**Background**
A maker of 1U network switches needs a hot-swap fan tray: a plug-in cooling unit that draws air through the switch from front to back and blows it out at the rear. Up to six sit side by side, at a pitch of 70 mm. A technician changes one while the switch runs. We press thin sheet and mould plastics, and buy motors and electrical parts. We have no welding, and assembly is by hand.

**Goals**
- Carry off 100 W at an air rise of 15 °C, against 250 Pa in the switch.
- Draw at most 20 W at 12 V.
- Swap with one hand and no tool, pressing with no more than 15 N a side. Last 100 swaps.
- Survive a 40 N pull or push on the tray when latched.
- Run continuously for five years, in air from -20 to +60 °C.
- Weigh at most 150 g and stand at most 45 mm behind the chassis.
- Cost at most €15 to make, at 100,000 a year.

**Constraints**
- The bay is 41.8 mm wide and 41.6 mm high, with bare steel walls 1 mm thick. The tray stops on the chassis rear face, never on the connector.
- Each side wall has a slot 4 mm high, centred 17.3 mm above the floor, from 2.7 to 9 mm inside the rear face.
- A keyway takes an upright 1 mm plate, 13.8 mm left of centre seen from the rear.
- The switch has eight 0.5 mm posts, 2 x 4 at 2.0 mm pitch, and a 2.4 mm guide pin 19.1 mm above the floor. They may lie 0.5 mm out of place. The tray's connector face lies 88.5 mm inside the rear face.
- Ground connects first and presence last.
- The fan keeps the standard 40 mm mounting: 40 mm square, holes on a 32 mm square.
- No rear opening passes a 5 mm probe.
- Metalwork is earthed on insertion. Plastics are V-0. Red marks rear exhaust.

**Design reasoning**

**What the air and the hand ask for**

Carrying 100 W at a rise of 15 °C takes 100 / (1.1 x 1005 x 15) = 0.0060 m³/s, or 0.36 m³/min, against 250 Pa. That is a lot of pressure for a 40 mm fan.

The other loads come from handling. I size for 50 N on the handle, a quarter above the brief. Eight contacts at about 1.5 N each push the connector toward the fan with 12 N during mating.

**Two stages that turn against each other**

A centrifugal blower would turn the air through a right angle in a bay that runs straight through. One axial stage fits, but pressure rises with the square of speed. If two stages share the pressure about evenly, one alone must run √2 times faster, at about 22,000 rpm. I estimate the inlet motor's critical speed on its plastic hub at about the same figure.

So there are two impellers in line, in a fan 56 mm long. The inlet one has five blades and runs at 15,800 rpm. The outlet one has four, runs at 12,200 rpm the other way, and turns the first one's swirl into pressure. The pair is ordered for 0.91 m³/min free and 570 Pa shut off. A straight line between those points gives about 340 Pa at 0.36 m³/min.

The motors sit back to back in two frames of 30% glass-filled PBT. Each hub hangs on two vanes, which lean 30 degrees with the swirl, and a straight strut grooved for the leads. The hub floor is 2.8 mm thick for stiffness. Blade tips clear the tapered bore by 0.36 to 0.54 mm.

**0.9 mm a side for the structure**

A 40 mm fan in a 41.8 mm bay leaves 0.9 mm a side. Sheet of 0.7 mm fills that and leaves 0.2 mm to slide.

Side walls along the fan would be the obvious box. They would add about 47 x 41 x 0.7 mm twice, which is 2.7 cm³ or 21 g, and take a 130 g tray past its limit. The fan frames are stiff already, so the carrier has a floor, two side walls only 11.5 mm long at the grille end, and a tail for the connector. It is pressed from galvanised coil, which needs no plating afterwards and so helps the cost.

At the outlet, a 0.5 mm stainless bracket joins the upper fan holes to lugs on the walls. At the inlet, a moulded shoe sits in two folded cradles, and its pegs snap into the lower fan holes. Its shoulders bear on the fan, so the fan helps to brace the thin tail against the 12 N of mating.

**A latch without separate springs**

A thumbscrew needs turning and often a tool. Separate steel latches mean more pieces to make and fit by hand. The cost target favours latches moulded in one with the handle, in red PC-ABS V-0.

Each leg of the loop has three ribs. The middle one is cut free by two slots and becomes an arm that passes through the grille and ends in a nose. The nose stands 1.7 mm beyond the bay's inner wall when the tray is centred. The arm swells 1.3 mm beyond its neighbours, so fingers press it before they grip the rest. Pressed flush, it moves the nose about 1.9 mm. With E = 2.4 GPa, an arm 22 mm long from root to swell, and on average about 3.0 x 3.3 mm in section, has a stiffness of 3EI/L³ = 6.1 N/mm, so pressing the swell in by 1.3 mm takes about 8 N.

The grille's slot stops the arm after 2.2 mm. Bent evenly over 25 mm, it sees a strain of 2.9 x 2.2 / 25² = 1% where it is 2.9 mm thick, near the root.

The hook is undercut 18 degrees. A pull curls the arm inward, and I estimate that about 16 degrees is needed to outweigh this. At 50 N each arm takes 25 N at a lever of 3.1 mm. On a section of 3.0 x 2.2 mm that is about 35 MPa with the direct pull, before the notch effect. The throat is therefore rounded to 0.8 mm.

**A rear face that guards, stops and earths**

The grille is 0.8 mm DC01 steel with hexagons 4.2 mm across flats. Webs of about 0.8 mm are as narrow as I want to punch in this sheet, and whole cells are 69% open. Two tabs reach 1.4 mm past the bay's edge and stop the tray on the chassis.

Two fingers of the fan bracket earth the tray. Their dimples stand 0.5 mm above the top, where the bay leaves 0.2 mm, so the roof presses them down 0.3 mm. Rivets and screws join the rest of the metalwork to them.

**Finding the posts blind**

The tray can lie 0.2 mm off centre and the posts 0.5 mm, which makes 0.7 mm. A fixed socket would jam, so I buy a receptacle that floats 0.8 mm each way behind a guide funnel. Its contacts begin at three depths: ground first, presence last. It stands on an FR4 board on two steel standoffs. A folded 1 mm steel key beside it enters the keyway.

**Making 100,000 a year**

Carrier, grille, fan bracket and key bracket come from progressive dies, so each keeps one thickness. The 0.7 mm sheet is too thin to tap, so nuts and standoffs are clinched in. Rivets take the place of welds, with flush heads where the bay passes.

Handle, shoe, frames, impellers and frame pins are injection moulded and need draft. Impeller blades do not overlap along the axis, so their moulds open straight. Motors with ball bearings, connectors, leads and fasteners are bought.

**Order of assembly**

1. Bond each impeller to its motor, balance it with putty, and bond the motor into its frame.
2. Snap the frames together with four pins. Fit the label, bracket and shoe.
3. Lay the board on the shoe, clip the leads, plug them in from below and run the unit.
4. Screw the handle to the grille from behind.
5. Clinch the carrier's hardware and rivet the key to its floor. Pinch the arms, slide the grille in and rivet it.
6. Lower the fan unit in, then drive the top and board screws.

**Check against the brief**

- Cooling: to be tested. The bracket covers the top 2.4 mm of the outlet, about 4% of its annulus, as the price of a root for the earthing fingers.
- Power: 17 W by the motors' ratings; to be tested.
- One-hand release: no tool, about 8 N a side of the 15 N allowed, by calculation; to be tested. A tray hard against one wall needs the full 1.9 mm on that side, so the margin is thin there and the swell must be raised.
- 100 swaps: to be tested, since the arms' strain may peak above 1%.
- 40 N pull: to be tested. The hook's margin of 2 degrees is small, and the throat's stress is still to be worked out with its notch.
- 40 N push: to be tested. At 50 N the tab roots see about 125 MPa, close to yield for soft DC01, which may be as low as 140 MPa; if they bend, the grille needs a stronger grade or wider tabs.
- Five years and -20 to +60 °C: to be tested, with the inlet motor's critical speed taken at 60 °C. The motor maker must state the bearings' life.
- Mass: rated at 130 g; to be weighed.
- Standing behind the chassis: met, 38 of 45 mm.
- Bay: 41.4 x 41.4 mm goes into 41.8 x 41.6 mm, if folding tolerances stay within the 0.2 mm of height; to be worked out.
- Stop, keyway, connector position and 40 mm fan pattern: met, with tabs 1.4 mm past the edge, the key 13.8 mm left, the connector face 88.5 mm in, its guide hole 19.1 mm up and fan holes on a 32 mm square.
- Latch slots: to be tested. With the tabs on the chassis, the tip of each hook clears its slot's edge by less than 0.2 mm as it drops in. The tolerances from tab to hook must be added up first.
- Posts 0.5 mm out of place: to be tested. The nominal sizes leave 0.1 mm of float, which the tray's own tolerances may use up; the receptacle then needs more float.
- Contact order: met, ground 1 mm deep and presence 3 mm.
- 5 mm probe: met, since nothing thicker than 4.2 mm passes.
- Earthing: laid out, but the grille's paint must be masked at its rivets; contact resistance to be tested.
- V-0 plastics: met for the moulded pieces; label film and lead insulation to be confirmed.
- Red marking: met by the handle.
- Cost: not costed; quotes are needed to compare with €15. The one-piece handle and latch, the galvanised coil and the snap pins serve it.

design.py (build123d, millimetres) builds the pieces and their assembly, and ends with product, the parts list, where each made piece names the folder of its shop programs. Its other words: bodies: what moves as one, the first standing still; joins: how the copies of a body hold; joints: a tree, each at 0 in the pose drawn; holds_by: the pair that keeps a setting, or hand, or load; flexible: thin and springy; stops: copies that meet at the end of a range; cables: drawn only; order: each copy with the way it comes from, and how far; show: about six seconds of the product at work; set: formed after fitting; part_of: the larger machine; limbs: a latch, tab or flap that bends as part of its piece; yearly: how many are made in a year; spec: the ratings, loads, sizes and flows of such a product; tools: tool points with their payload. Part 1 of 2:

FILE: design.py
"""Hot-swap fan tray for a 1U switch. Air enters at the connector (+y) and leaves through the grille (-y)."""
import math
from functools import cache

from build123d import *


# Fan, standard size 40. Its outlet face lies at y = 0.
FAN, FAN_CORNER, HOLE_PITCH, FAN_HOLE = 40, 3.8, 32, 3.5
OUTLET_L, INLET_L = 26, 30
FAN_L = OUTLET_L + INLET_L
END_FLANGE, MID_FLANGE, TUBE_D, PIN_HOLE = 4.5, 4, 42, 3.2
BORE_MID, BORE_END, TIP_D = 37.3, 37.9, 36.7
HUB_D, HUB_FLOOR, STRUT_H, VANE_W, VANE_ANGLE = 22, 2.8, 3.2, (2.4, 1.8), 30  # hub and vanes are stiff enough to keep the motors' critical speed above full speed
LEAD_ANGLE, GROOVE, LEAD_D = 240, 2, 0.9  # the grooved strut that carries the leads
GROOVE_START, GROOVE_L, LEAD_WINDOW_L = 6, 16, 3.4  # at its start they pass through the hub's floor
NOTCH_X = -14.9  # the leads' way through the flanges
DOWEL_R, DOWEL_D, DOWEL_H, DOWEL_ANGLE = 7.5, 3, 1.4, {OUTLET_L: 60, INLET_L: 180}  # a tapered dowel on each hub centres the other frame
SEAT_D, SEAT_H, CUP_D, BOND = 7, 5, 18, 0.06  # the motor's bearing tube and rotor cup slip into their seats with BOND of play, and are bonded
SKIRT_Z, CUP_Z, NOSE_GAP, NOSE_T, HUB_WALL = 4, 6.8, 1, 2.4, 1.4  # impeller hub
PUTTY_R, PUTTY_DEEP, SKIRT_R = (7.3, 8.9), 1.1, 9.5  # the groove in the nose and the inside of the skirt take balancing putty
INLET_BLADES, OUTLET_BLADES = (5, 62, 18), (4, -58, 15)  # count, degrees of wrap, axial length
PIN_D, PIN_HEAD, PIN_HEAD_H, SPLIT, LEG_L = 3.1, 5.8, 2.6, 1.3, 5.5
BARB, WEDGE, PIN_PRESS, PEG_PRESS = 0.42, 30, 0.18, 0.08  # the backs of the barbs are wedges, which stay sprung against the rims of their holes
FAN_SCREW, FAN_SCREW_L, FAN_SCREW_HOLE = 4, 8, 4.2  # its point passes the flange, so the full thread grips all of it
ARROW_L, ARROW_OFF, ARROW_DEEP, ARROW_Z = 4.6, 6.7, 0.25, {OUTLET_L: (16.2, 11.6), INLET_L: (10.8, 16)}  # the arrows for the air and for the turn
FAN_LABEL, HANDLE_LABEL, LABEL_R, FILM = (26, 5.5), 7, 0.6, 0.15

# Carrier
T, BEND_R, RELIEF = 0.7, 0.7, 0.8
BEND = BEND_R + T
HALF, TOP, AXIS_Z = FAN / 2 + T, FAN + 2 * T, FAN / 2 + T
FLOOR_END, TAIL_X, TAIL_END = 46, 15.5, 74  # the end of the tail
WALL_FRONT, WALL_REAR, LUG_REAR, STEP_Z, LUG_X = -12.7, -1.2, -2, 33, 12.2
CRADLE_FRONT, CRADLE_REAR, CRADLE_H = FAN_L + 0.4, 64.4, 8.2
NECK = (CRADLE_FRONT + BEND + T / 2, CRADLE_REAR - BEND - T / 2)
PEG_Z, PEG_CLEAR_X, PEG_CLEAR_Z = AXIS_Z - HOLE_PITCH / 2, 18, 2.9
WINDOW_Y, WINDOW_Z = (-11.5, -5.8), (15.3, 19.3)
CUTOUT_Y, CUTOUT_Z = -10.3, (23.5, 30.6)
FIXING_Y, SCREW_X, RIVET_Z = -8.7, 16, (AXIS_Z - 15.5, AXIS_Z + 15.5)
THREAD, PITCH, SINK = 2.5, 0.45, 0.35
NUT_SHANK, NUT_D, NUT_H, NUT_MOUTH, STANDOFF_D, STANDOFF_L = 4.2, 5.6, 1.5, 3.6, 4.2, 8  # self-clinching M2.5 for thin sheet
SCREW_HEAD, SCREW_HEAD_H, RIVET_D, RIVET_HOLE, RIVET_HEAD = 4.7, 1.05, 2, 2.1, 3.1
BOARD_SCREW_X, BOARD_SCREW_Y, KEY_RIVET_X = 9.3, 68, 3.5

# Grille
FACE_Y, GRILLE_T, GRILLE_R, GRILLE_HALF, RIM_END = -14.8, 0.8, 0.4, 19.95, WALL_FRONT - 0.1
FLANGE_END, FLANGE_Z = -2.6, (BEND + 0.2, TOP - T - BEND - 0.2)
GRILLE_BEND = GRILLE_R + GRILLE_T
HEX_AF, HEX_ROW, HEX_COLUMN, HEX_R = 4.2, 5, 4.4, 0.3
FIELD_X, FIELD_Z = 17.9, (2.8, 38.8)
STOP_X, STOP_Z, FINGER_GAP_X = 22.3, (24.4, 29.7), (6, 13.1)

# Fan bracket
BRACKET_HALF, FINGER_X, FINGER_W, FINGER_SLOT, FINGER_TIP = 19.8, 9.6, 3.2, 0.9, -14.3
BRACKET_T, FINGER_ROOT, DIMPLE_D, DIMPLE_H = 0.5, 38.8, 0.9, 0.5
LUG_TOP = TOP - BRACKET_T
ARCH = ((15.2, 32.3), (9.8, 37.2))  # the opening for the air

# Handle, from the face of the grille
HANDLE_Z, HANDLE_H, HANDLE_T, BOW_R, BOW_Y = sum(WINDOW_Z) / 2, 11, 3.9, 19.95, -17.1
ARM_H, SLOT_H, SLOT_END, GROOVE_X, GROOVE_DEEP = 3, 1.6, -25.2, (4.6, 15.9), 1.6
FOOT_X, FOOT_H, CURL_R, RIB_R = 11.8, 7.5, 3.5, 1.7
FOOT_SCREW, FOOT_HOLE, PILOT_D = 2.2, 2.4, 1.8
ARM_ROOT, ARM_KNEE, ARM_END, ARM_T, POCKET_X = -21, -15, 8.5, (3.4, 2.65, 2.15), 15.1
NOSE_X, RAMP_X, NOSE_Y, PINCH = HALF + 1.9, HALF - 0.3, (3.6, 5.4), 6  # the arms turn PINCH degrees to draw the noses inside the walls
UNDERCUT, THROAT_R = 18, 0.8  # the nose hooks behind the bay's wall of 1 mm sheet, so a pull draws it outward; its throat is rounded
SWELL, SWELL_Y = 1.3, -3.5  # the arms swell beyond the outer ribs, so that fingers or flat jaws press them far enough
ARM_STOP_X, LABEL_Y = 15.4, BOW_Y - BOW_R + 0.55

# Key bracket
KEY_X, KEY_T, KEY_R, KEY_Y, KEY_Z, HORN = -14.3, 1, 0.5, (64.7, 75.4), (4, 14.7), (72.3, 14.1)
EYE_X, EYE_Y, EYE_BAR, EYE_R, LIP_L, LIP_ANGLE = (-20.7, -15.4), (67.4, 72), 1.2, 1, 3.6, 24
FOOT_END, FOOT_REAR, STANDOFF_HOLE = 12.8, 71.5, STANDOFF_D + 0.3

# Shoe, board and connector
SHOE_X, SHOE_Y, SHOE_TOP, SHELF_Z, SHELF_REAR, SHELF_LEAN = (13.6, 19.8), (57.4, 63.3), 8.6, (10.6, 11.9), 67.2, 0.06
YOKE_R, YOKE_T, YOKE_TOP, WEB_T = 18.8, 2, 7, 2.2  # the yoke joins the shoe's blocks under the inlet, and webs tie them to the bosses
CLIP_AT, CLIP_SIZE, CLIP_SLIT = (-11.4, 2.6), (3.8, 1.9), 0.8  # the eye in the yoke that grips the leads
BOARD_Z, BOARD_T, BOARD_HALF, BOARD_Y = STANDOFF_L, 1.6, 13, (60, 72.5)
BASE_Y, BASE_WALL, SOCKET_EAR, SLEEVE_D, WASHER_T = (66, 71.5), 1, 2, 4, 0.5
SOCKET_Y, SOCKET_SIZE, FLOAT = 74.5, (8.6, 11.2), 0.8  # the socket floats in its base, sideways and up and down
KEEPER_Y, KEEPER_H = (69.7, 70.5), 2  # two lugs keep it captive in windows of the base
GUIDE_D, FUNNEL_D, GUIDE_Z = 2.5, 6.2, 7.7  # for the switch's guide pin of 2.4, which leads its posts by 6
CONTACT_PITCH, TAIL_PITCH, TAIL_Y = 2, 1.25, 65.3  # for square posts of 0.5
CONTACTS = {"DIR": 2, "VIN": 2, "GND1": 1, "PRESENT": 3, "TACH1": 2, "TACH2": 2, "PWM": 2, "GND2": 1}  # how deep each begins: ground makes first, presence last
HEADER_Y, HEADER_SIZE, PLUG_Y, PLUG_SIZE = (66.5, 72.3), (10, 5), (64.5, 70.7), (8.4, 3.6)  # the fan's plug, under the board
PLUG_Z = BOARD_Z - HEADER_SIZE[1] / 2

UP = (Align.CENTER, Align.CENTER, Align.MIN)


def span(xs, ys):
    """A rectangle between two values of x and two of y."""
    return Pos(sum(xs) / 2, sum(ys) / 2) * Rectangle(abs(xs[1] - xs[0]), abs(ys[1] - ys[0]), mode=Mode.PRIVATE)


def outline(corners):
    """A face from corners (x, y) or (x, y, radius)."""
    face = Face(Wire.make_polygon([c[:2] for c in corners]))
    for x, y, *radius in corners:
        if radius:
            face = face.fillet_2d(radius[0], [face.vertices().sort_by_distance((x, y, 0))[0]])
    return face if face.normal_at().Z > 0 else -face


def folded(points, t=T, r=BEND_R):
    """The section of bent sheet along its middle line."""
    with BuildSketch() as section:
        with BuildLine():
            FilletPolyline(*points, radius=r + t / 2)
        trace(line_width=t)
    return section.sketch


def across(y):
    """The x-z plane at y. It faces the handle."""
    return Plane.XZ.offset(-y)


def make_carrier():
    lug_z, wing_x = LUG_TOP - T / 2, TAIL_X + RELIEF
    with BuildPart() as carrier:
        with BuildSketch():
            add(outline([(0, WALL_FRONT), (HALF - BEND - T / 2, WALL_FRONT), (HALF - BEND - T / 2, WALL_REAR + RELIEF), (HALF, WALL_REAR + RELIEF, 0.4),
                         (HALF, FLOOR_END, 0.4), (TAIL_X, FLOOR_END, 0.4), (TAIL_X, TAIL_END, 2), (0, TAIL_END)]))
            add(span((TAIL_X, wing_x), NECK))
        extrude(amount=T)
        with BuildSketch(across(WALL_REAR)):  # side wall, with a lug under the fan bracket
            add(folded([(TAIL_X, T / 2), (HALF - T / 2, T / 2), (HALF - T / 2, lug_z), (LUG_X, lug_z)]))
        extrude(amount=WALL_REAR - WALL_FRONT)
        with BuildSketch(Plane.YZ.offset(HALF)):
            add(span((LUG_REAR, WALL_REAR), (STEP_Z, TOP)))
            add(span(WINDOW_Y, WINDOW_Z))
            add(span((WALL_FRONT, CUTOUT_Y), CUTOUT_Z))
        extrude(amount=-HALF, mode=Mode.SUBTRACT)
        with Locations(Plane.YZ.offset(HALF)), Locations(*[(FIXING_Y, z) for z in RIVET_Z]):
            CounterSinkHole(RIVET_HOLE / 2, RIVET_HEAD / 2, T, 90)
        with BuildSketch(Plane.YZ.offset(wing_x)):  # cradle for the shoe
            front, rear = CRADLE_FRONT + T / 2, CRADLE_REAR - T / 2
            add(folded([(front, CRADLE_H), (front, T / 2), (rear, T / 2), (rear, CRADLE_H)]))
        extrude(amount=HALF - wing_x)
        fillet(carrier.edges().filter_by(Axis.Y).filter_by_position(Axis.Z, CRADLE_H - 0.01, CRADLE_H + 0.01).group_by(Axis.X)[-1], 1)
        with BuildSketch(across(CRADLE_FRONT + T)):
            add(span((wing_x, PEG_CLEAR_X), (PEG_CLEAR_Z, CRADLE_H)))
        extrude(amount=T, mode=Mode.SUBTRACT)
        for place, d in (((SCREW_X, FIXING_Y, LUG_TOP), NUT_SHANK), ((BOARD_SCREW_X, BOARD_SCREW_Y, T), STANDOFF_D)):
            with Locations(place):
                Hole(d / 2, T)
        with Locations(Location((KEY_RIVET_X, BOARD_SCREW_Y, 0), (180, 0, 0))):
            CounterSinkHole(RIVET_HOLE / 2, RIVET_HEAD / 2, T, 90)
        mirror(about=Plane.YZ)
    return carrier.part


@cache
def vents():
    """The honeycomb, cut back at the rim and round the feet of the handle."""
    with BuildSketch() as field:
        with Locations(*[(i * HEX_COLUMN, FIELD_Z[1] - (j + i % 2 / 2) * HEX_ROW) for i in range(-4, 5) for j in range(8)]):
            RegularPolygon(HEX_AF / 2, 6, major_radius=False)
        add(span((-FIELD_X, FIELD_X), FIELD_Z), mode=Mode.INTERSECT)
        for side in (-1, 1):
            pad = [(HALF, -6.3), (7, -6.3), (7, 5), (9.5, 6.5), (17.1, 6.5), (17.1, 9), (HALF, 9)]  # the cell under the stop tab is cut back for strength
            add(outline([(side * x, HANDLE_Z + z) for x, z in pad]), mode=Mode.SUBTRACT)
    return [face for face in field.faces() if face.area > 3]


def make_grille():
    flat_x, mid_x, mid_y = GRILLE_HALF - GRILLE_BEND, GRILLE_HALF - GRILLE_T / 2, FACE_Y + GRILLE_T / 2
    with BuildPart() as grille:
        with BuildSketch(Plane.YZ):  # face, with a rim at top and bottom
            add(folded([(RIM_END, GRILLE_T / 2), (mid_y, GRILLE_T / 2), (mid_y, TOP - GRILLE_T / 2), (RIM_END, TOP - GRILLE_T / 2)], GRILLE_T, GRILLE_R))
        extrude(amount=flat_x - GRILLE_T / 2)
        with BuildSketch(Plane.XY.offset(FLANGE_Z[0])):  # flange inside the side wall
            add(folded([(FIELD_X, mid_y), (mid_x, mid_y), (mid_x, FLANGE_END)], GRILLE_T, GRILLE_R))
        extrude(amount=FLANGE_Z[1] - FLANGE_Z[0])
        with BuildSketch(Plane.YZ.offset(flat_x)):
            add(span((FACE_Y, FLANGE_END), CUTOUT_Z))
            add(span((FACE_Y, WINDOW_Y[1]), WINDOW_Z))
            with Locations(*[(FIXING_Y, z) for z in RIVET_Z]):
                Circle(RIVET_HOLE / 2)
        extrude(amount=GRILLE_BEND, mode=Mode.SUBTRACT)
        with BuildSketch(across(FACE_Y)):  # stop tab
            add(outline([(flat_x, STOP_Z[0]), (STOP_X, STOP_Z[0], 0.8), (STOP_X, STOP_Z[1], 0.8), (flat_x, STOP_Z[1])]))
        extrude(amount=-GRILLE_T)
        with BuildSketch(across(FACE_Y)):
            add(span(FINGER_GAP_X, (TOP - GRILLE_BEND - GRILLE_T / 2, TOP)))
            add(span((ARM_STOP_X, HALF), WINDOW_Z))
            with Locations((FOOT_X, HANDLE_Z)):
                Circle(FOOT_HOLE / 2)
        extrude(amount=FACE_Y - RIM_END, mode=Mode.SUBTRACT)
        mirror(about=Plane.YZ)
        with BuildSketch(across(FACE_Y)) as holes:
            add(vents())
            fillet(holes.vertices(), HEX_R)
        extrude(amount=-GRILLE_T, mode=Mode.SUBTRACT)
    return grille.part


def make_fan_bracket():
    t, dimple_y = BRACKET_T, FINGER_TIP + FINGER_W / 2
    with BuildPart() as bracket:
        with BuildSketch(Plane.YZ):
            add(folded([(-t / 2, ARCH[0][1]), (-t / 2, TOP - t / 2), (WALL_FRONT, TOP - t / 2)], t, t))
        extrude(amount=BRACKET_HALF)
        with BuildSketch(across(0)):
            add(outline([(0, ARCH[0][1]), *ARCH, (0, ARCH[1][1])]))
            with Locations((HOLE_PITCH / 2, AXIS_Z + HOLE_PITCH / 2)):
                Circle(FAN_SCREW_HOLE / 2)
        extrude(amount=t, mode=Mode.SUBTRACT)
        with BuildSketch(Plane.XY.offset(TOP)):  # earthing finger, free round the bend: the roof of the bay presses it down about 0.3, with 1.5 N
            with Locations((FINGER_X, WALL_FRONT / 2)), GridLocations(FINGER_W + FINGER_SLOT, 0, 2, 1):
                Rectangle(FINGER_SLOT, -WALL_FRONT)
        extrude(amount=FINGER_ROOT - TOP, mode=Mode.SUBTRACT)
        with Locations((FINGER_X, dimple_y, LUG_TOP)):
            Cylinder(FINGER_W / 2, t, align=UP)
            with Locations((0, 0, t)):
                Cone(DIMPLE_D / 2 + DIMPLE_H, DIMPLE_D / 2, DIMPLE_H, align=UP)
            Cone(DIMPLE_D / 2 + DIMPLE_H, DIMPLE_D / 2, DIMPLE_H, align=UP, mode=Mode.SUBTRACT)
        with Locations((SCREW_X, FIXING_Y, TOP)):
            CounterSinkHole(SCREW_HEAD / 2 - SINK, SCREW_HEAD / 2, t, 90)
        mirror(about=Plane.YZ)
    return bracket.part


def make_key_bracket():
    mid_x, eye_z, foot_z, blade_top = KEY_X + KEY_T / 2, KEY_Z[1] - KEY_T / 2, T + KEY_T / 2, KEY_Z[1] - KEY_R - 1.5 * KEY_T
    knee, lip, square = Vector(EYE_Y[1], eye_z), Vector(1, 0).rotate(Axis.Z, LIP_ANGLE), Vector(0, 1).rotate(Axis.Z, LIP_ANGLE)
    with BuildPart() as key:
        with BuildSketch(Plane.YZ.offset(KEY_X)):  # blade
            add(outline([(KEY_Y[0], KEY_Z[0]), (KEY_Y[1], KEY_Z[0], 1.5), (KEY_Y[1], HORN[1], 1), (*HORN, 1), (HORN[0], blade_top), (KEY_Y[0], blade_top, 0.8)]))
        extrude(amount=KEY_T)
        with BuildSketch(across(FOOT_REAR)):  # foot, which passes over the standoffs and is riveted to the floor
            add(folded([(mid_x, KEY_Z[0]), (mid_x, foot_z), (FOOT_END, foot_z)], KEY_T, KEY_R))
        extrude(amount=FOOT_REAR - KEY_Y[0])
        for x, d in ((BOARD_SCREW_X, STANDOFF_HOLE), (KEY_RIVET_X, RIVET_HOLE)):
            with Locations((0, BOARD_SCREW_Y, T + KEY_T)), GridLocations(2 * x, 0, 2, 1):
                Hole(d / 2, KEY_T)
        with BuildSketch(across(EYE_Y[1] - RELIEF)):
            add(folded([(mid_x, KEY_Z[0]), (mid_x, eye_z), (EYE_X[1], eye_z)], KEY_T, KEY_R))
        extrude(amount=EYE_Y[1] - RELIEF - EYE_Y[0])
        with BuildSketch(Plane.YZ.offset(EYE_X[0])):  # eye with its lead-in lip
            add(folded([(EYE_Y[0], eye_z), knee, knee + lip * LIP_L], KEY_T, KEY_R))
        extrude(amount=EYE_X[1] - EYE_X[0])
        tip = tuple(knee + lip * LIP_L)[:2]
        fillet([key.edges().sort_by_distance(p)[0] for p in ((EYE_X[0], EYE_Y[0], eye_z), (EYE_X[0], *tip), (EYE_X[1], *tip))], EYE_R)
        with BuildSketch(Plane.YZ.offset(EYE_X[0] + EYE_BAR)):
            end = knee + lip * (LIP_L - EYE_BAR)
            Polygon((EYE_Y[0] + EYE_BAR, eye_z + KEY_T), (EYE_Y[0] + EYE_BAR, eye_z - KEY_T), end - square * 2 * KEY_T, end + square * KEY_T, align=None)
        extrude(amount=EYE_X[1] - EYE_X[0] - 2 * EYE_BAR, mode=Mode.SUBTRACT)
    return key.part


@cache
def arm_pocket():
    """The room behind a latch arm, which tapers so that it bends evenly."""
    with BuildPart() as pocket:
        for y, t in zip((ARM_ROOT, ARM_KNEE, ARM_END), ARM_T):
            draft = 0.01 * (y - ARM_ROOT)
            inner, high = POCKET_X + 0.1 - draft, 3.1 + draft
            with BuildSketch(across(y)):
                add(outline([(inner, -high, 1), (BOW_R - t, -high), (BOW_R - t, high), (inner, high, 1)]))
        loft(ruled=True)
    return pocket.part


@cache
def arm_slots():
    """The two slots that part a latch arm from the outer ribs."""
    with BuildPart() as slots:
        with BuildSketch(Plane.YZ.offset(NOSE_X + 1)):
            with GridLocations(0, ARM_H + SLOT_H, 1, 2):
                SlotOverall(-2 * SLOT_END, SLOT_H + 0.2)
        extrude(amount=POCKET_X - NOSE_X - 3.5, taper=1.2)
        with BuildSketch():
            add(span((0, POCKET_X + 1.1), (ARM_ROOT, -SLOT_END)))
        extrude(amount=HANDLE_H, both=True, mode=Mode.SUBTRACT)
    return slots.part


@cache
def foot_core():
    """The pilot hole in a foot and the hollow round its boss."""
    with BuildPart() as core:
        with BuildSketch(Plane.XZ):
            with Locations((FOOT_X, 0)):
                Circle(HANDLE_H / 2 - 1.4)
                Circle(2.5, mode=Mode.SUBTRACT)
            add(span((FOOT_X + 1.5, HALF), (-HANDLE_H, HANDLE_H)), mode=Mode.SUBTRACT)
        extrude(amount=4.2, taper=2)
        with BuildSketch(Plane.XZ), Locations((FOOT_X, 0)):
            Circle(PILOT_D / 2)
        extrude(amount=6.5, taper=0.5)
    return core.part

def make_handle():
    inner, top, arm = BOW_R - HANDLE_T, HANDLE_H / 2, ARM_H / 2
    with BuildPart() as handle:
        with BuildSketch():  # a leg, half the bow and the curl into the foot
            with BuildLine():
                Polyline((inner - CURL_R, -FOOT_H), (FOOT_X - 3, -FOOT_H), (FOOT_X - 3, 3), (BOW_R, 3), (BOW_R, BOW_Y))
                RadiusArc((BOW_R, BOW_Y), (0, BOW_Y - BOW_R), BOW_R)
                Polyline((0, BOW_Y - BOW_R), (-3, BOW_Y - BOW_R), (-3, BOW_Y - inner), (0, BOW_Y - inner))
                RadiusArc((0, BOW_Y - inner), (inner, BOW_Y), -inner)
                Line((inner, BOW_Y), (inner, -FOOT_H - CURL_R))
                RadiusArc((inner, -FOOT_H - CURL_R), (inner - CURL_R, -FOOT_H), -CURL_R)
            make_face()
        extrude(amount=top, taper=1.5)
        fillet(handle.faces().filter_by(Axis.Z).sort_by(SortBy.AREA)[0].edges(), RIB_R)
        with BuildSketch():
            add(outline([(0, BOW_Y), (0, 3 * BOW_Y), (HALF, 3 * BOW_Y), (HALF, 0), (FOOT_X, 0), (FOOT_X, BOW_Y)]))
        extrude(amount=HANDLE_H, both=True, mode=Mode.INTERSECT)
        end = handle.faces().filter_by(Axis.X).sort_by_distance((FOOT_X, -1, 1))[0]
        mirror(about=Plane.XY)
        revolve(end, Axis((FOOT_X, 0, 0), (0, 1, 0)), 180)  # the round end of the foot
        with BuildSketch():  # the latch arm's swell, and its nose with a hooked face and a ramp
            throat = NOSE_Y[0] + (NOSE_X - BOW_R) * math.tan(math.radians(UNDERCUT))
            add(outline([(inner + 1, BOW_Y), (BOW_R - 0.1, BOW_Y), (BOW_R + SWELL + 0.1, SWELL_Y, 4), (BOW_R, -0.5), (BOW_R, throat, THROAT_R),
                         (NOSE_X, NOSE_Y[0], 0.2), (NOSE_X, NOSE_Y[1], 1), (RAMP_X, ARM_END), (inner + 1, ARM_END)]))
        extrude(amount=arm + SLOT_H / 2, both=True)
        add([arm_pocket(), arm_slots(), foot_core()], mode=Mode.SUBTRACT)
        with BuildPart(mode=Mode.SUBTRACT):  # grooves in the bow
            with BuildSketch(across(BOW_Y - BOW_R)), Locations((sum(GROOVE_X) / 2, 0)), GridLocations(0, ARM_H + SLOT_H, 1, 2):
                SlotOverall(GROOVE_X[1] - GROOVE_X[0], SLOT_H)
            extrude(amount=-14, taper=0.8)
            with Locations((0, BOW_Y)):
                Cylinder(BOW_R - GROOVE_DEEP, HANDLE_H, mode=Mode.SUBTRACT)
        mirror(about=Plane.YZ)
        with BuildSketch(across(LABEL_Y)):
            RectangleRounded(HANDLE_LABEL + 0.4, HANDLE_LABEL + 0.4, 0.8)
        extrude(amount=1, mode=Mode.SUBTRACT)
    return handle.part


def arrow(place, turn):
    """An arrow round its middle, turned from +x."""
    half = [(-ARROW_L / 2, 0.45), (0.2, 0.45), (0.2, 1.2)]
    return Pos(*place) * Rot(0, 0, turn) * outline([*half, (ARROW_L / 2, 0), *[(x, -y) for x, y in half[::-1]]])


@cache
def frame_body(length):
    """The outside of a fan frame. The face where the two frames meet lies on z = 0."""
    notch = outline([(NOTCH_X, -FAN / 2), (NOTCH_X + 4, 4 - FAN / 2), (-5, -FAN / 2)])
    with BuildPart() as body:
        with BuildSketch():
            RectangleRounded(FAN, FAN, FAN_CORNER)
        extrude(amount=length)
        with BuildSketch(Plane.XZ):  # waist between the flanges
            add(outline([(TUBE_D / 2, MID_FLANGE + 0.03), (30, MID_FLANGE - 0.13), (30, length - END_FLANGE + 0.13), (TUBE_D / 2, length - END_FLANGE - 0.03)]))
        revolve(axis=Axis.Z, mode=Mode.SUBTRACT)
        with BuildSketch():
            add(notch)
            Circle(TUBE_D / 2, mode=Mode.SUBTRACT)
        extrude(amount=length, mode=Mode.SUBTRACT)
        if length == OUTLET_L:  # a gusset shuts the notch toward the grille
            with BuildSketch(Plane.XY.offset(MID_FLANGE + 1.5)):
                add(notch)
            extrude(amount=1.2)
        with BuildPart(mode=Mode.SUBTRACT):
            with BuildSketch(Plane.YZ.rotated((0, 0, 225))):
                way = 1 if length == OUTLET_L else -1
                add([arrow((-ARROW_OFF, z), turn) for z, turn in zip(ARROW_Z[length], (90 * way, 90 - 90 * way))])
            extrude(amount=TUBE_D / 2)
            Cylinder(TUBE_D / 2 - ARROW_DEEP, length, align=UP, mode=Mode.SUBTRACT)
    return body.part


@cache
def lead_groove():
    with BuildPart() as groove:
        for length, deep in ((GROOVE_L, GROOVE), (LEAD_WINDOW_L, HUB_FLOOR)):
            with BuildSketch(), PolarLocations(GROOVE_START + length / 2, 1, LEAD_ANGLE):
                Rectangle(length, GROOVE + 0.1)
            extrude(amount=deep, taper=2)
    return groove.part


def vanes(length, section):
    """A section (across, along the axis) drawn out from hub to wall at both vanes. They lean with the swirl of the first stage."""
    way = -1 if length == OUTLET_L else 1
    with BuildPart() as pair:
        for turn in (120, 240):
            with BuildSketch(Plane.YZ.rotated((0, 0, LEAD_ANGLE + turn)).offset(HUB_D / 2 - 1)):
                add(outline([(way * (u + z * math.tan(math.radians(VANE_ANGLE))), z) for u, z in section]))
            extrude(amount=(BORE_END - HUB_D) / 2 + 1)
    return pair.part


def make_frame(length):
    with BuildPart() as frame:
        add(frame_body(length))
        Cone(BORE_MID / 2, BORE_END / 2, length, align=UP, mode=Mode.SUBTRACT)
        with BuildSketch(), PolarLocations(14.5, 1, LEAD_ANGLE):  # a straight strut for the leads and two vanes carry the hub
            Rectangle(9.4, GROOVE + 2.2)
        extrude(amount=STRUT_H, taper=2)
        add(vanes(length, [(-VANE_W[0] / 2, 0), (VANE_W[0] / 2, 0), (VANE_W[1] / 2, STRUT_H), (-VANE_W[1] / 2, STRUT_H)]))
        with BuildSketch():
            Circle(HUB_D / 2)
        extrude(amount=STRUT_H, taper=2)
        with BuildSketch(Plane.XY.offset(STRUT_H)):
            Circle(HUB_D / 2 - HUB_WALL)
        extrude(amount=HUB_FLOOR - STRUT_H, taper=2, mode=Mode.SUBTRACT)
        Cone(SEAT_D / 2 + 1.7, SEAT_D / 2 + 1.5, SEAT_H, align=UP)
        Cylinder((SEAT_D + BOND) / 2, SEAT_H, align=UP, mode=Mode.SUBTRACT)
        add(lead_groove(), mode=Mode.SUBTRACT)
        with PolarLocations(DOWEL_R, 1, DOWEL_ANGLE[FAN_L - length]):
            Cylinder(DOWEL_D / 2 + 0.02, HUB_FLOOR, align=UP, mode=Mode.SUBTRACT)
        with Locations((0, 0, -DOWEL_H)), PolarLocations(DOWEL_R, 1, DOWEL_ANGLE[length]):
            Cone(DOWEL_D / 2 - 0.2, DOWEL_D / 2, DOWEL_H, align=UP)
        with GridLocations(HOLE_PITCH, HOLE_PITCH, 2, 2):
            Cylinder(PIN_HOLE / 2, MID_FLANGE + 0.1, align=UP, mode=Mode.SUBTRACT)
            with Locations((0, 0, length - END_FLANGE - 0.1)):
                Cone(PIN_HOLE / 2, FAN_HOLE / 2, END_FLANGE + 0.1, align=UP, mode=Mode.SUBTRACT)
    return frame.part


def make_outlet_frame():
    return make_frame(OUTLET_L)


def make_inlet_frame():
    return mirror(make_frame(INLET_L), Plane.XY)


def camber(blades, enters_low):
    """Angle and height along a blade, from the skirt to the nose. It steepens toward the edge where the air leaves."""
    _, wrap, rise = blades
    bow = -0.25 if enters_low else 0.25
    return [(wrap * s, SKIRT_Z + 1.5 + rise * (s + bow * s * (1 - s))) for s in (k / 6 for k in range(7))]


def radial(angle):
    return Plane.XZ.rotated((0, 0, angle))


@cache
def hub_bore(length):
    """The seat of the rotor cup, which is bonded over its whole length and squared by its end face."""
    seat, end = (CUP_D + BOND) / 2, length - NOSE_GAP - NOSE_T
    mouth = seat + (end - CUP_Z) * math.tan(math.radians(0.8))
    with BuildPart() as bore:
        with BuildSketch(Plane.XZ):
            add(outline([(0, SKIRT_Z), (SKIRT_R, SKIRT_Z), (SKIRT_R - 0.08, CUP_Z - 0.4), (mouth, CUP_Z), (seat, end, 0.4), (0, end)]))
        revolve(axis=Axis.Z)
    return bore.part


def under_blade(blades, enters_low):
    """The space between the middle of a blade and the skirt, which the core of the mould fills."""
    line, radii = camber(blades, enters_low), (HUB_D / 2 - 1, FAN)
    with BuildPart() as space:
        for angle, z in line:
            with BuildSketch(radial(angle)):
                add(span(radii, (0, z)))
        loft()
        for (angle, z), way in ((line[0], -blades[1]), (line[-1], blades[1])):  # both ends lean
            with BuildSketch(Plane.YZ.rotated((0, 0, angle)).offset(radii[0])):
                add(outline([(0, 0), (math.copysign(0.06 * z, way), 0), (0, z)]))
            extrude(amount=radii[1] - radii[0])
    return space.part


def make_impeller(length, blades, enters_low):
    """Blows toward the grille when it turns anticlockwise, seen from its nose."""
    nose, hub = length - NOSE_GAP, HUB_D / 2
    with BuildPart() as blade:
        for (angle, z), full in zip(camber(blades, enters_low), (0.6, 0.85, 0.97, 1, 0.97, 0.85, 0.6)):
            with BuildSketch(radial(angle)):
                add(outline([(hub - 0.8, z - 1.3 * full), (TIP_D / 2, z - 0.8 * full), (TIP_D / 2, z + 0.8 * full), (hub - 0.8, z + 1.3 * full)]))
        loft()
    with BuildPart() as relief:  # under the blades, the hub's draft runs the other way
        add(under_blade(blades, enters_low))
        Cone(hub - 0.7, hub - 0.25, nose, align=UP, mode=Mode.SUBTRACT)
    with BuildPart() as impeller:
        with BuildSketch(Plane.XZ):
            groove = [(PUTTY_R[1] + 0.1, nose), (PUTTY_R[1], nose - PUTTY_DEEP), (PUTTY_R[0], nose - PUTTY_DEEP), (PUTTY_R[0] - 0.1, nose)]
            add(outline([(0, SKIRT_Z), (hub, SKIRT_Z), (hub - 0.25, nose, 1.4), *groove, (6, nose), (5.4, nose - 0.7), (2.4, nose - 0.7), (1.8, nose), (0, nose)]))
        revolve(axis=Axis.Z)
        with PolarLocations(0, blades[0]):
            add(relief.part, mode=Mode.SUBTRACT)
            add(blade.part)
        add(hub_bore(length), mode=Mode.SUBTRACT)
    return impeller.part


def make_inlet_impeller():
    return make_impeller(INLET_L, INLET_BLADES, False)


def make_outlet_impeller():
    return make_impeller(OUTLET_L, OUTLET_BLADES, True)


def make_stator(length):
    """Bearing tube, driver board and wound stack of a bought fan motor."""
    tube, top = SEAT_D / 2, length - 6
    with BuildPart() as stator:
        with BuildSketch(Plane.XZ):
            add(outline([(1.55, 0.4), (tube - 0.3, 0.4), (tube, 0.9), (tube, SEAT_H), (8.4, SEAT_H), (8.4, SEAT_H + 0.8), (7, SEAT_H + 0.8), (7, top), (1.55, top)]))
        revolve(axis=Axis.Z)
    return stator.part


def make_rotor(length):
    """Shaft, cup and magnet of that motor."""
    end = length - NOSE_GAP - NOSE_T
    with BuildPart() as rotor:
        with BuildSketch(Plane.XZ):
            add(outline([(0, 1), (1.5, 1), (1.5, end - 2), (7.3, end - 2), (7.3, CUP_Z), (CUP_D / 2, CUP_Z), (CUP_D / 2, end, 0.5), (0, end)]))
        revolve(axis=Axis.Z)
    return rotor.part


def split_peg(ds, grip, press, both, slit, leg):
    """A split peg from y = 0 along -y, with a barb toward +x or both ways. Each barb's wedge is drawn by press into the rim of its hole."""
    rim, slope, tip = PIN_HOLE / 2 + press, math.tan(math.radians(WEDGE)), -grip - 2
    wedge = lambda r: (r, -grip - (r - rim) * slope)
    with BuildPart() as barbs:
        with BuildSketch():
            add(outline([(0, -grip), wedge(PIN_D / 2 - 0.1), wedge(PIN_HOLE / 2 + BARB), (PIN_HOLE / 2 + BARB, -grip - 0.5), (1, tip + 0.1), (0, tip + 0.1)]))
        revolve(axis=Axis.Y)
        with Locations((0 if both else PIN_HOLE, -grip)):
            Box(2 * PIN_HOLE, 6, 1.2, mode=Mode.INTERSECT)
    with BuildPart() as peg:
        with BuildSketch():
            add(outline([(0, 0), (ds[0] / 2, 0), (ds[1] / 2, -grip), (ds[1] / 2 - 0.05, tip + 1), (1.1, tip), (0, tip)]))
        revolve(axis=Axis.Y)
        add(barbs.part)
        with BuildSketch(), Locations((0, tip)):
            SlotOverall(2 * (leg + 2), slit, rotation=90)
        extrude(amount=PIN_HOLE, both=True, mode=Mode.SUBTRACT)
    return peg.part


def make_frame_pin():
    """Spring pin that draws the frames together. Its head is open toward the fan's tube."""
    with BuildPart() as pin:
        with BuildSketch(Plane.XZ):
            Circle(PIN_HEAD / 2)
            add(span((-PIN_HEAD, PIN_HEAD), (-PIN_HEAD, -1.5)), mode=Mode.SUBTRACT)
        extrude(amount=-PIN_HEAD_H)
        with BuildSketch(across(PIN_HEAD_H)), Locations((0, -1.7)):
            SlotOverall(6.8, 3.4, rotation=90)
        extrude(amount=PIN_HEAD_H - 1, mode=Mode.SUBTRACT)
        add(split_peg((PIN_D, PIN_D), 2 * MID_FLANGE, PIN_PRESS, True, SPLIT, LEG_L))
    return pin.part


def lead_clip():
    """The eye in the shoe's yoke, seen along y. The leads are pressed in one by one through the slit under it."""
    with BuildSketch() as eye, Locations((CLIP_AT[0], CLIP_AT[1] - PEG_Z)):
        RectangleRounded(*CLIP_SIZE, 0.6)
        Rectangle(CLIP_SLIT, CLIP_AT[1] - T, align=(Align.CENTER, Align.MAX))
    return eye.sketch


def make_shoe():
    """Bears on the fan and holds its rear end down. z = 0 is the height of the pegs."""
    (x0, x1), (y0, y1), top, floor = SHOE_X, SHOE_Y, SHOE_TOP - PEG_Z, T - PEG_Z
    shelf, post, boss = SHELF_Z[0] - PEG_Z, (0.1 - KEY_X, x1 - 0.2), Vector(BOARD_SCREW_X, BOARD_SCREW_Y)
    with BuildPart() as yoke:
        for height in (YOKE_TOP - PEG_Z, floor):
            with BuildSketch():
                add(span((-x0 - 1, x0 + 1), (y0, y0 + YOKE_T)))
            extrude(amount=height, taper=1)
        with BuildSketch(across(y1)):
            add(lead_clip())
            with Locations((0, AXIS_Z - PEG_Z)):
                Circle(YOKE_R)
        extrude(amount=y1 - FAN_L, mode=Mode.SUBTRACT)
    with BuildPart() as shoe:
        for height in (top, floor):
            with BuildSketch():
                add(span(SHOE_X, SHOE_Y))
            extrude(amount=height, taper=1)
        fillet(shoe.edges().group_by(Axis.Z)[0].sort_by(Axis.X)[-1], 3.8)
        for height in (BOARD_Z - PEG_Z, T + KEY_T - PEG_Z):  # web and boss, shut in between the key's foot and the board
            with BuildSketch():
                add(outline([(x0 + 1, y1 - 0.7 - 1.5 * WEB_T), (x0 + 1, y1 - 0.7), (boss.X + 0.6 * WEB_T, boss.Y - 0.7), (boss.X - 0.2 * WEB_T, boss.Y - 2)]))
            extrude(amount=height - math.copysign(0.3, height), taper=1)
            with BuildSketch(), Locations(boss):
                Circle(3.5)
            extrude(amount=height, taper=1)
        with Locations(boss + (0, 0, T + KEY_T - PEG_Z)):
            Cone(STANDOFF_HOLE / 2 + 0.06, STANDOFF_HOLE / 2, BOARD_Z - T - KEY_T, align=UP, mode=Mode.SUBTRACT)
        with BuildSketch(Plane.XY.offset(top)):
            add(span((x0 + 1.4, x1 - 1.4), (y0 + 1.4, y1 - 1.4)))
        extrude(amount=-5, taper=1.5, mode=Mode.SUBTRACT)
        for z, lean in ((0, 0), (shelf, 0.1)):  # post and shelf; the left ones brace the key blade
            with BuildSketch(Plane.XY.offset(z)):
                add(span((post[0] + lean, post[1] - lean), (y1 - 1.2 + lean, y1 + SHELF_LEAN * z)))
        loft()
        with BuildSketch(Plane.XY.offset(shelf)):
            near, far = post[0] + 0.1, post[1] - 0.1
            add(outline([(near, y1 - 1.1), (far, y1 - 1.1), (far, y1 + 0.6), (near + 0.6, SHELF_REAR), (near, SHELF_REAR)]))
        extrude(amount=SHELF_Z[1] - SHELF_Z[0])
        with Locations((HOLE_PITCH / 2, FAN_L)):  # a tapered peg fills the flange's hole
            add(split_peg((FAN_HOLE, PIN_HOLE), END_FLANGE, PEG_PRESS, False, 1, LEG_L))
        with BuildSketch(across(FAN_L)):  # its outer leg springs from the block, and a shoulder on the inner one bears on the fan
            with Locations((HOLE_PITCH / 2, 0)):
                Circle(FAN_HOLE / 2)
                Rectangle(1, FAN_HOLE, mode=Mode.SUBTRACT)
            add(span((x0, HOLE_PITCH / 2 - 0.5), (-2.5, 2.5)))
        extrude(amount=FAN_L - y0 - 0.2)
        mirror(about=Plane.YZ)
        add(yoke.part)
    return shoe.part


def make_board():
    with BuildPart() as board:
        with BuildSketch() as plan:
            add(span((-BOARD_HALF, BOARD_HALF), BOARD_Y))
            fillet(plan.vertices(), 1)
            with Locations((0, BOARD_SCREW_Y)), GridLocations(2 * BOARD_SCREW_X, 0, 2, 1):
                Circle(THREAD / 2 + 0.1, mode=Mode.SUBTRACT)
        extrude(amount=BOARD_T)
    return board.part


def make_socket_base():
    """The fixed part of a bought floating receptacle, with screw ears and solder tails, standing on z = 0."""
    room = Vector(*SOCKET_SIZE) + (2 * FLOAT, 2 * FLOAT)
    middle = room.Y / 2 + BASE_WALL
    with BuildPart() as base:
        with BuildSketch(), Locations((0, BOARD_SCREW_Y)):
            with GridLocations(2 * BOARD_SCREW_X, 0, 2, 1):
                RectangleRounded(7, 6, 2)
                Circle(SLEEVE_D / 2 + 0.05, mode=Mode.SUBTRACT)
        extrude(amount=SOCKET_EAR)
        with BuildSketch(across(BASE_Y[1])), Locations((0, middle)):
            Rectangle(room.X + 2 * BASE_WALL, 2 * middle)
        extrude(amount=BASE_Y[1] - BASE_Y[0])
        with BuildSketch(across(BASE_Y[1])), Locations((0, middle)):
            Rectangle(room.X, room.Y)
        extrude(amount=BASE_Y[1] - BASE_Y[0] - BASE_WALL, mode=Mode.SUBTRACT)
        with BuildSketch(Plane.YZ), Locations((sum(KEEPER_Y) / 2, BASE_WALL + FLOAT + GUIDE_Z)):
            Rectangle(KEEPER_Y[1] - KEEPER_Y[0] + 0.1, KEEPER_H + 2 * FLOAT)
        extrude(amount=room.X, both=True, mode=Mode.SUBTRACT)
        with Locations(across(BASE_Y[0] + BASE_WALL)), Locations((0, BASE_WALL + FLOAT + GUIDE_Z)):
            Hole(GUIDE_D / 2 + FLOAT)
        with Locations((0, TAIL_Y + 0.2)), GridLocations(TAIL_PITCH, 0, len(CONTACTS), 1):
            Box(0.5, 1.6, 0.25, align=UP)
    return base.part


def make_socket():
    """Its floating part: a funnel for the guide pin over eight contacts. The springy contacts that centre it are left out."""
    with BuildPart() as socket:
        with BuildSketch(across(SOCKET_Y)):
            RectangleRounded(*SOCKET_SIZE, 0.6, align=(Align.CENTER, Align.MIN))
        extrude(amount=SOCKET_Y - BASE_Y[0] - BASE_WALL)
        with Locations((0, sum(KEEPER_Y) / 2, GUIDE_Z)):
            Box(SOCKET_SIZE[0] + 4 * FLOAT + BASE_WALL, KEEPER_Y[1] - KEEPER_Y[0], KEEPER_H)
        mouth = lambda x, z: Locations(Location((x, SOCKET_Y, z), (-90, 0, 0)))
        with mouth(0, GUIDE_Z):
            CounterSinkHole(GUIDE_D / 2, FUNNEL_D / 2, 10, 70)
        for n, deep in enumerate(CONTACTS.values()):
            with mouth((n // 2 - 1.5) * CONTACT_PITCH, 1.3 + n % 2 * CONTACT_PITCH):
                CounterSinkHole(0.5, 0.85, deep, 70)
                Hole(0.36, 6)
    return socket.part


def make_header():
    """Bought side-entry header for the fan's plug, round the plug's axis."""
    with BuildPart() as header:
        with BuildSketch(across(HEADER_Y[1])):
            Rectangle(*HEADER_SIZE)
        extrude(amount=HEADER_Y[1] - HEADER_Y[0])
        with BuildSketch(across(PLUG_Y[1])):
            Rectangle(PLUG_SIZE[0] + 0.05, PLUG_SIZE[1] + 0.05)
        extrude(amount=PLUG_Y[1] - HEADER_Y[0], mode=Mode.SUBTRACT)
        with BuildSketch():  # window for the catch
            add(span((-1.6, 1.6), (HEADER_Y[0] + 1, HEADER_Y[0] + 2.8)))
        extrude(amount=-HEADER_SIZE[1], mode=Mode.SUBTRACT)
    return header.part


def make_plug():
    """Bought crimp housing that takes the leads of both motors."""
    under, catch = -PLUG_SIZE[1] / 2, HEADER_Y[0] + 1.05
    with BuildPart() as plug:
        with BuildSketch(across(PLUG_Y[1])):
            Rectangle(*PLUG_SIZE)
        extrude(amount=PLUG_Y[1] - PLUG_Y[0])
        with BuildSketch(Plane.YZ):
            add(outline([(catch, under), (catch, under - 0.4), (catch + 1.5, under)]))
        extrude(amount=1.5, both=True)
    return plug.part


def make_label(width, height):
    with BuildPart() as label:
        with BuildSketch():
            RectangleRounded(width, height, LABEL_R)
        extrude(amount=FILM)
    return label.part


def make_fan_label():
    return make_label(*FAN_LABEL)


def make_handle_label():
    return make_label(HANDLE_LABEL, HANDLE_LABEL)


def make_fastener(profile, recess=0, top=0):
    with BuildPart() as fastener:
        with BuildSketch(Plane.XZ):
            add(outline(profile))
        revolve(axis=Axis.Z)
        if recess:
            with BuildSketch(Plane.XY.offset(top)):
                Rectangle(recess, 0.55)
                Rectangle(0.55, recess)
            extrude(amount=-1.1, mode=Mode.SUBTRACT)
            with Locations((0, 0, top - 0.9)):
                Cone(0.2, recess / 3, 0.9, align=UP, mode=Mode.SUBTRACT)
    return fastener.part


def make_pan_screw(d, length, head, high, point):
    return make_fastener([(0, -length), (d / 2 - point / 2, -length), (d / 2, point - length), (d / 2, 0), (head / 2, 0), (head / 2, high, high / 2), (0, high)], head / 2, high)


def make_flush_screw():
    r, head = THREAD / 2, SCREW_HEAD / 2
    return make_fastener([(0, -4), (r - 0.3, -4), (r, -3.7), (r, -SCREW_HEAD_H), (head - SCREW_HEAD_H, -SCREW_HEAD_H), (head, 0), (0, 0)], 2.2)

def make_clinch_nut():
    """Its mouth is countersunk, clear of the screw's head."""
    r, shank, mouth = THREAD / 2, NUT_SHANK / 2, NUT_MOUTH / 2
    return make_fastener([(r, mouth - r - 0.5), (mouth, -0.5), (shank, -0.5), (shank, 0), (NUT_D / 2, 0), (NUT_D / 2, NUT_H, 0.3), (r, NUT_H)])


def make_sleeve(bore, d, length):
    return make_fastener([(bore / 2, 0), (d / 2, 0), (d / 2, length), (bore / 2, length)])


def make_rivet(grip):
    r, head = RIVET_D / 2, RIVET_HEAD / 2
    return make_fastener([(0, -1), (0.6, -1.2), (0.6, -grip - 0.5), (1.55, -grip - 0.5, 0.3), (1.55, -grip), (r, -grip), (r, r - head), (head, 0), (0.7, 0), (0.5, -0.15), (0, -0.15)])


MID = Pos(0, OUTLET_L, AXIS_Z)
OUTLET, INLET = MID * Rot(90, 0, 0), MID * Rot(-90, 0, 0)  # z of each fan stage points away from the middle
CORNERS = (45, 135, 225, 315)
SIDES = (-1, 1)

if __name__ == "__main__":
    pin, flush_screw, rivet, key_rivet = make_frame_pin(), make_flush_screw(), make_rivet(HALF - GRILLE_HALF + GRILLE_T), make_rivet(T + KEY_T)
    handle_screw, board_screw, fan_screw = make_pan_screw(FOOT_SCREW, 6.5, 4.2, 1.8, 1.75), make_pan_screw(THREAD, 8, 5, 2.1, 0.4), make_pan_screw(FAN_SCREW, FAN_SCREW_L, 6.6, 1.2, 3)
    nut, standoff = make_clinch_nut(), make_sleeve(THREAD, STANDOFF_D, STANDOFF_L)
    sleeve, washer = make_sleeve(2.7, SLEEVE_D, SOCKET_EAR), make_sleeve(2.7, 6, WASHER_T)
    ear_top = BOARD_Z + BOARD_T + SOCKET_EAR
    pin_place = Pos(0, -MID_FLANGE, HOLE_PITCH / math.sqrt(2)) * Rot(0, 0, 180)
    assembly = Compound(children=[
        Location() * make_carrier(),  # Carrier-1
        Location() * make_grille(),  # Grille-1
        Location() * make_fan_bracket(),  # Fan bracket-1
        Location() * make_key_bracket(),  # Key bracket-1
        Pos(0, FACE_Y, HANDLE_Z) * make_handle(),  # Handle-1
        OUTLET * make_outlet_frame(),  # Outlet frame-1
        OUTLET * make_inlet_frame(),  # Inlet frame-1
        OUTLET * make_stator(OUTLET_L),  # Outlet stator-1
        OUTLET * make_rotor(OUTLET_L),  # Outlet rotor-1
        OUTLET * make_outlet_impeller(),  # Outlet impeller-1
        INLET * make_stator(INLET_L),  # Inlet stator-1
        INLET * make_rotor(INLET_L),  # Inlet rotor-1
        INLET * make_inlet_impeller(),  # Inlet impeller-1
        *[MID * Rot(0, a, 0) * pin_place * pin for a in CORNERS],  # Frame pin
        Pos(0, 0, PEG_Z) * make_shoe(),  # Shoe-1
        Pos(0, 0, BOARD_Z) * make_board(),  # Board-1
        Pos(0, 0, BOARD_Z + BOARD_T) * make_socket_base(),  # Connector-1
        Pos(0, 0, BOARD_Z + BOARD_T + BASE_WALL + FLOAT) * make_socket(),  # Connector socket-1
        Pos(0, 0, PLUG_Z) * make_header(),  # Fan header-1
        Pos(0, 0, PLUG_Z) * make_plug(),  # Fan plug-1
        *[Pos(s * BOARD_SCREW_X, BOARD_SCREW_Y, 0) * standoff for s in SIDES],  # Standoff
        *[Pos(s * BOARD_SCREW_X, BOARD_SCREW_Y, BOARD_Z + BOARD_T) * sleeve for s in SIDES],  # Sleeve
        *[Pos(s * BOARD_SCREW_X, BOARD_SCREW_Y, ear_top) * washer for s in SIDES],  # Washer
        *[Pos(s * BOARD_SCREW_X, BOARD_SCREW_Y, ear_top + WASHER_T) * board_screw for s in SIDES],  # Board screw
        *[Pos(s * SCREW_X, FIXING_Y, LUG_TOP - T) * Rot(180, 0, 0) * nut for s in SIDES],  # Clinch nut
        *[Pos(s * FOOT_X, FACE_Y + GRILLE_T, HANDLE_Z) * Rot(-90, 0, 0) * handle_screw for s in SIDES],  # Handle screw
        *[Pos(s * HOLE_PITCH / 2, -BRACKET_T, AXIS_Z + HOLE_PITCH / 2) * Rot(90, 0, 0) * fan_screw for s in SIDES],  # Fan screw
        *[Pos(s * SCREW_X, FIXING_Y, TOP) * flush_screw for s in SIDES],  # Top screw
        *[Pos(s * HALF, FIXING_Y, z) * Rot(0, 90 * s, 0) * rivet for s in SIDES for z in RIVET_Z],  # Rivet
        *[Pos(s * KEY_RIVET_X, BOARD_SCREW_Y, 0) * Rot(180, 0, 0) * key_rivet for s in SIDES],  # Key rivet
        Pos(0, OUTLET_L + 0.8, T + FAN) * make_fan_label(),  # Fan label-1
        Pos(0, FACE_Y + LABEL_Y, HANDLE_Z) * Rot(90, 0, 0) * make_handle_label(),  # Handle label-1
    ])


def lead(stage, i):
    """Lead i of a motor: from its driver board, along the grooved strut, under the fan and through the shoe's clip into the plug."""
    way, out = (1, -1)[stage], Vector(1, 0, 0).rotate(Axis.Y, -LEAD_ANGLE)
    side = out.cross(Vector(0, 1, 0)) * (i % 2 - 0.5) * LEAD_D
    strut = lambda r, deep: list(Vector(0, OUTLET_L + way * deep, AXIS_Z) + out * r + side)
    x, z = -13.1 + 0.5 * stage + 0.95 * i, T + 0.5 + 0.85 * stage
    x, z = (x, z) if i + stage < 4 else (-9.3, T + 0.5)
    deep, along = 0.5 + i // 2 * LEAD_D, [0, 1, 0]
    clip = [CLIP_AT[0] + (i - 1.5) * LEAD_D, SHOE_Y[0] + YOKE_T / 2, CLIP_AT[1] + (stage - 0.5) * LEAD_D]
    plug = [(i - 1.5) * CONTACT_PITCH, PLUG_Y[0], PLUG_Z + (stage - 0.5) * CONTACT_PITCH]
    return {"d": LEAD_D, "finish": ("#d0204a", "black", "yellow", "blue")[i] + " plastic", "through": [
        ["frame", strut(7.9 - i // 2 * LEAD_D, SEAT_H), [0, -way, 0]], ["frame", strut(10, deep), list(out)], ["frame", strut(TUBE_D / 2, deep), list(out)],
        ["frame", [x, OUTLET_L + MID_FLANGE, z], along], ["frame", [x, FAN_L - 1, z], along], ["frame", clip, along], ["frame", plug, along]]}


def latch(name, s):
    xs = sorted((s * (POCKET_X + 0.25), s * (NOSE_X + 0.1)))
    return {"name": name, "of": "Handle-1", "box": [[xs[0], ARM_ROOT, -2], [xs[1], ARM_END + 0.1, 2]],
            "at": [s * (BOW_R - 2), FACE_Y + ARM_ROOT, HANDLE_Z], "axis": [0, 0, s], "range": [0, PINCH]}


def thread(male, start, end):
    return [{"male": male, "d": THREAD, "pitch": PITCH, "from": [0, 0, start], "to": [0, 0, end]}]


def put(copies, way, travel):
    return {"put": copies, "from": way, "travel": travel}


def numbered(name, count):
    return [f"{name}-{k + 1}" for k in range(count)]


def stage(name, way):
    """The impeller is bonded on its motor, which is then run and balanced with putty in two planes, nose and skirt, to G6.3.
    The motor slips into its frame without force, and is bonded there."""
    motor = {"group": f"{name} motor", "steps": [{"put": [f"{name} stator-1", f"{name} rotor-1"]}, put([f"{name} impeller-1"], way, 32)]}
    return {"group": name, "steps": [motor, {"put": [f"{name} frame-1"]}, put([f"@{name} motor"], way, 32)]}


ABOVE, BELOW, FRONT, REAR = [0, 0, 1], [0, 0, -1], [0, -1, 0], [0, 1, 0]
# The motors are ordered to these sizes, with crimped leads. Flow and pressure are those of both stages together
INLET_MOTOR = "fan motor 12 V 11 W, brushless outer rotor 18 x 26, ball bearings, 15800 rpm, for fan 40 x 56 32 CFM 570 Pa"
OUTLET_MOTOR = "fan motor 12 V 6 W, brushless outer rotor 18 x 22, ball bearings, 12200 rpm"
RECEPTACLE = {"bought": "floating blind-mate receptacle 2 x 4, 2.0 pitch, float 0.8, guide funnel, sequenced gold contacts 3 A, screw ears", "material": "PA6 V0", "finish": "#eee8da plastic"}
BLACK_PBT, ZINC = {"material": "PBT-GF30 V0", "finish": "#36373b plastic"}, {"material": "steel", "finish": "zinc steel"}

product = {
    "name": "Hot-swap fan tray for a 1U switch",
    "yearly": 100000,
    "part_of": "1U network switch",
    "pieces": {
        "Carrier": {"folder": "carrier", "material": "galvanised steel DX51D", "finish": "zinc steel"},
        "Grille": {"folder": "grille", "material": "steel DC01", "finish": "#2e2a29 paint"},
        "Fan bracket": {"folder": "fan_bracket", "material": "stainless steel 304", "finish": "stainless steel"},
        "Key bracket": {"folder": "key_bracket", "material": "steel DC01", "finish": "blackened steel"},
        "Handle": {"folder": "handle", "material": "PC-ABS V0", "finish": "#e02a3a plastic"},
        "Outlet frame": {"folder": "outlet_frame", **BLACK_PBT},
        "Inlet frame": {"folder": "inlet_frame", **BLACK_PBT},
        "Outlet impeller": {"folder": "outlet_impeller", **BLACK_PBT},
        "Inlet impeller": {"folder": "inlet_impeller", **BLACK_PBT},
        "Frame pin": {"folder": "frame_pin", "material": "PA6 V0", "finish": "#36373b plastic", "flexible": True},
        "Shoe": {"folder": "shoe", "material": "PC-ABS V0", "finish": "#2b2b2e plastic"},
        "Board": {"folder": "board", "material": "FR4", "finish": "green"},
        "Fan label": {"folder": "fan_label", "material": "PET", "finish": "white plastic"},
        "Handle label": {"folder": "handle_label", "material": "PET", "finish": "#3c3c3c plastic"},
        "Inlet stator": {"bought": INLET_MOTOR, "material": "steel and copper", "finish": "copper", "grams": 14},
        "Inlet rotor": {"bought": INLET_MOTOR, **ZINC, "grams": 10},
        "Outlet stator": {"bought": OUTLET_MOTOR, "material": "steel and copper", "finish": "copper", "grams": 11},
        "Outlet rotor": {"bought": OUTLET_MOTOR, **ZINC, "grams": 8},
        "Connector": {**RECEPTACLE, "grams": 0.9},
        "Connector socket": {**RECEPTACLE, "grams": 0.9},
        "Fan header": {"bought": "wire-to-board header 2 x 4, 2.0 pitch, side entry, surface mount, 2 A", "material": "PA6 V0", "finish": "white plastic", "grams": 0.4},
        "Fan plug": {"bought": "crimp plug 2 x 4, 2.0 pitch, with catch, for AWG 28, 2 A", "material": "PA6 V0", "finish": "white plastic", "grams": 0.4},
        "Standoff": {"bought": "self-clinching standoff M2.5 x 8 for sheet from 0.63, through thread", **ZINC, "grams": 0.6, "threads": thread(False, STANDOFF_L, 0)},
        "Clinch nut": {"bought": "self-clinching nut M2.5 for sheet from 0.64, countersunk mouth", **ZINC, "grams": 0.3, "threads": thread(False, NUT_H, 0)},
        "Sleeve": {"bought": "steel spacer sleeve 2.7 x 4 x 2", **ZINC, "grams": 0.1},
        "Washer": {"bought": "ISO7089 M2.5"},
        "Board screw": {"bought": "pan head screw M2.5 x 8, cross recess, nylon patch thread lock", **ZINC, "grams": 0.5, "threads": thread(True, 0, -8)},
        "Handle screw": {"bought": "TAPPING 2.2x6.5"},
        "Fan screw": {"bought": "wafer head thread-forming fan screw 4 x 8, black zinc", "material": "steel", "finish": "blackened steel", "grams": 0.8,
                      "threads": [{"male": True, "d": FAN_SCREW, "pitch": -1.4, "from": [0, 0, 0], "to": [0, 0, -FAN_SCREW_L]}]},
        "Top screw": {"bought": "undercut countersunk screw M2.5 x 4, cross recess, nylon patch thread lock", **ZINC, "grams": 0.2, "threads": thread(True, -SCREW_HEAD_H, -4)},
        "Rivet": {"bought": "semi-tubular rivet 2 x 2.5, countersunk head, steel", **ZINC, "grams": 0.07, "set": True},
        "Key rivet": {"bought": "semi-tubular rivet 2 x 3, countersunk head, steel", **ZINC, "grams": 0.08, "set": True},
    },
    "bodies": {"frame": [], "inlet rotor": ["Inlet rotor-1", "Inlet impeller-1"], "outlet rotor": ["Outlet rotor-1", "Outlet impeller-1"], "socket": ["Connector socket-1"]},
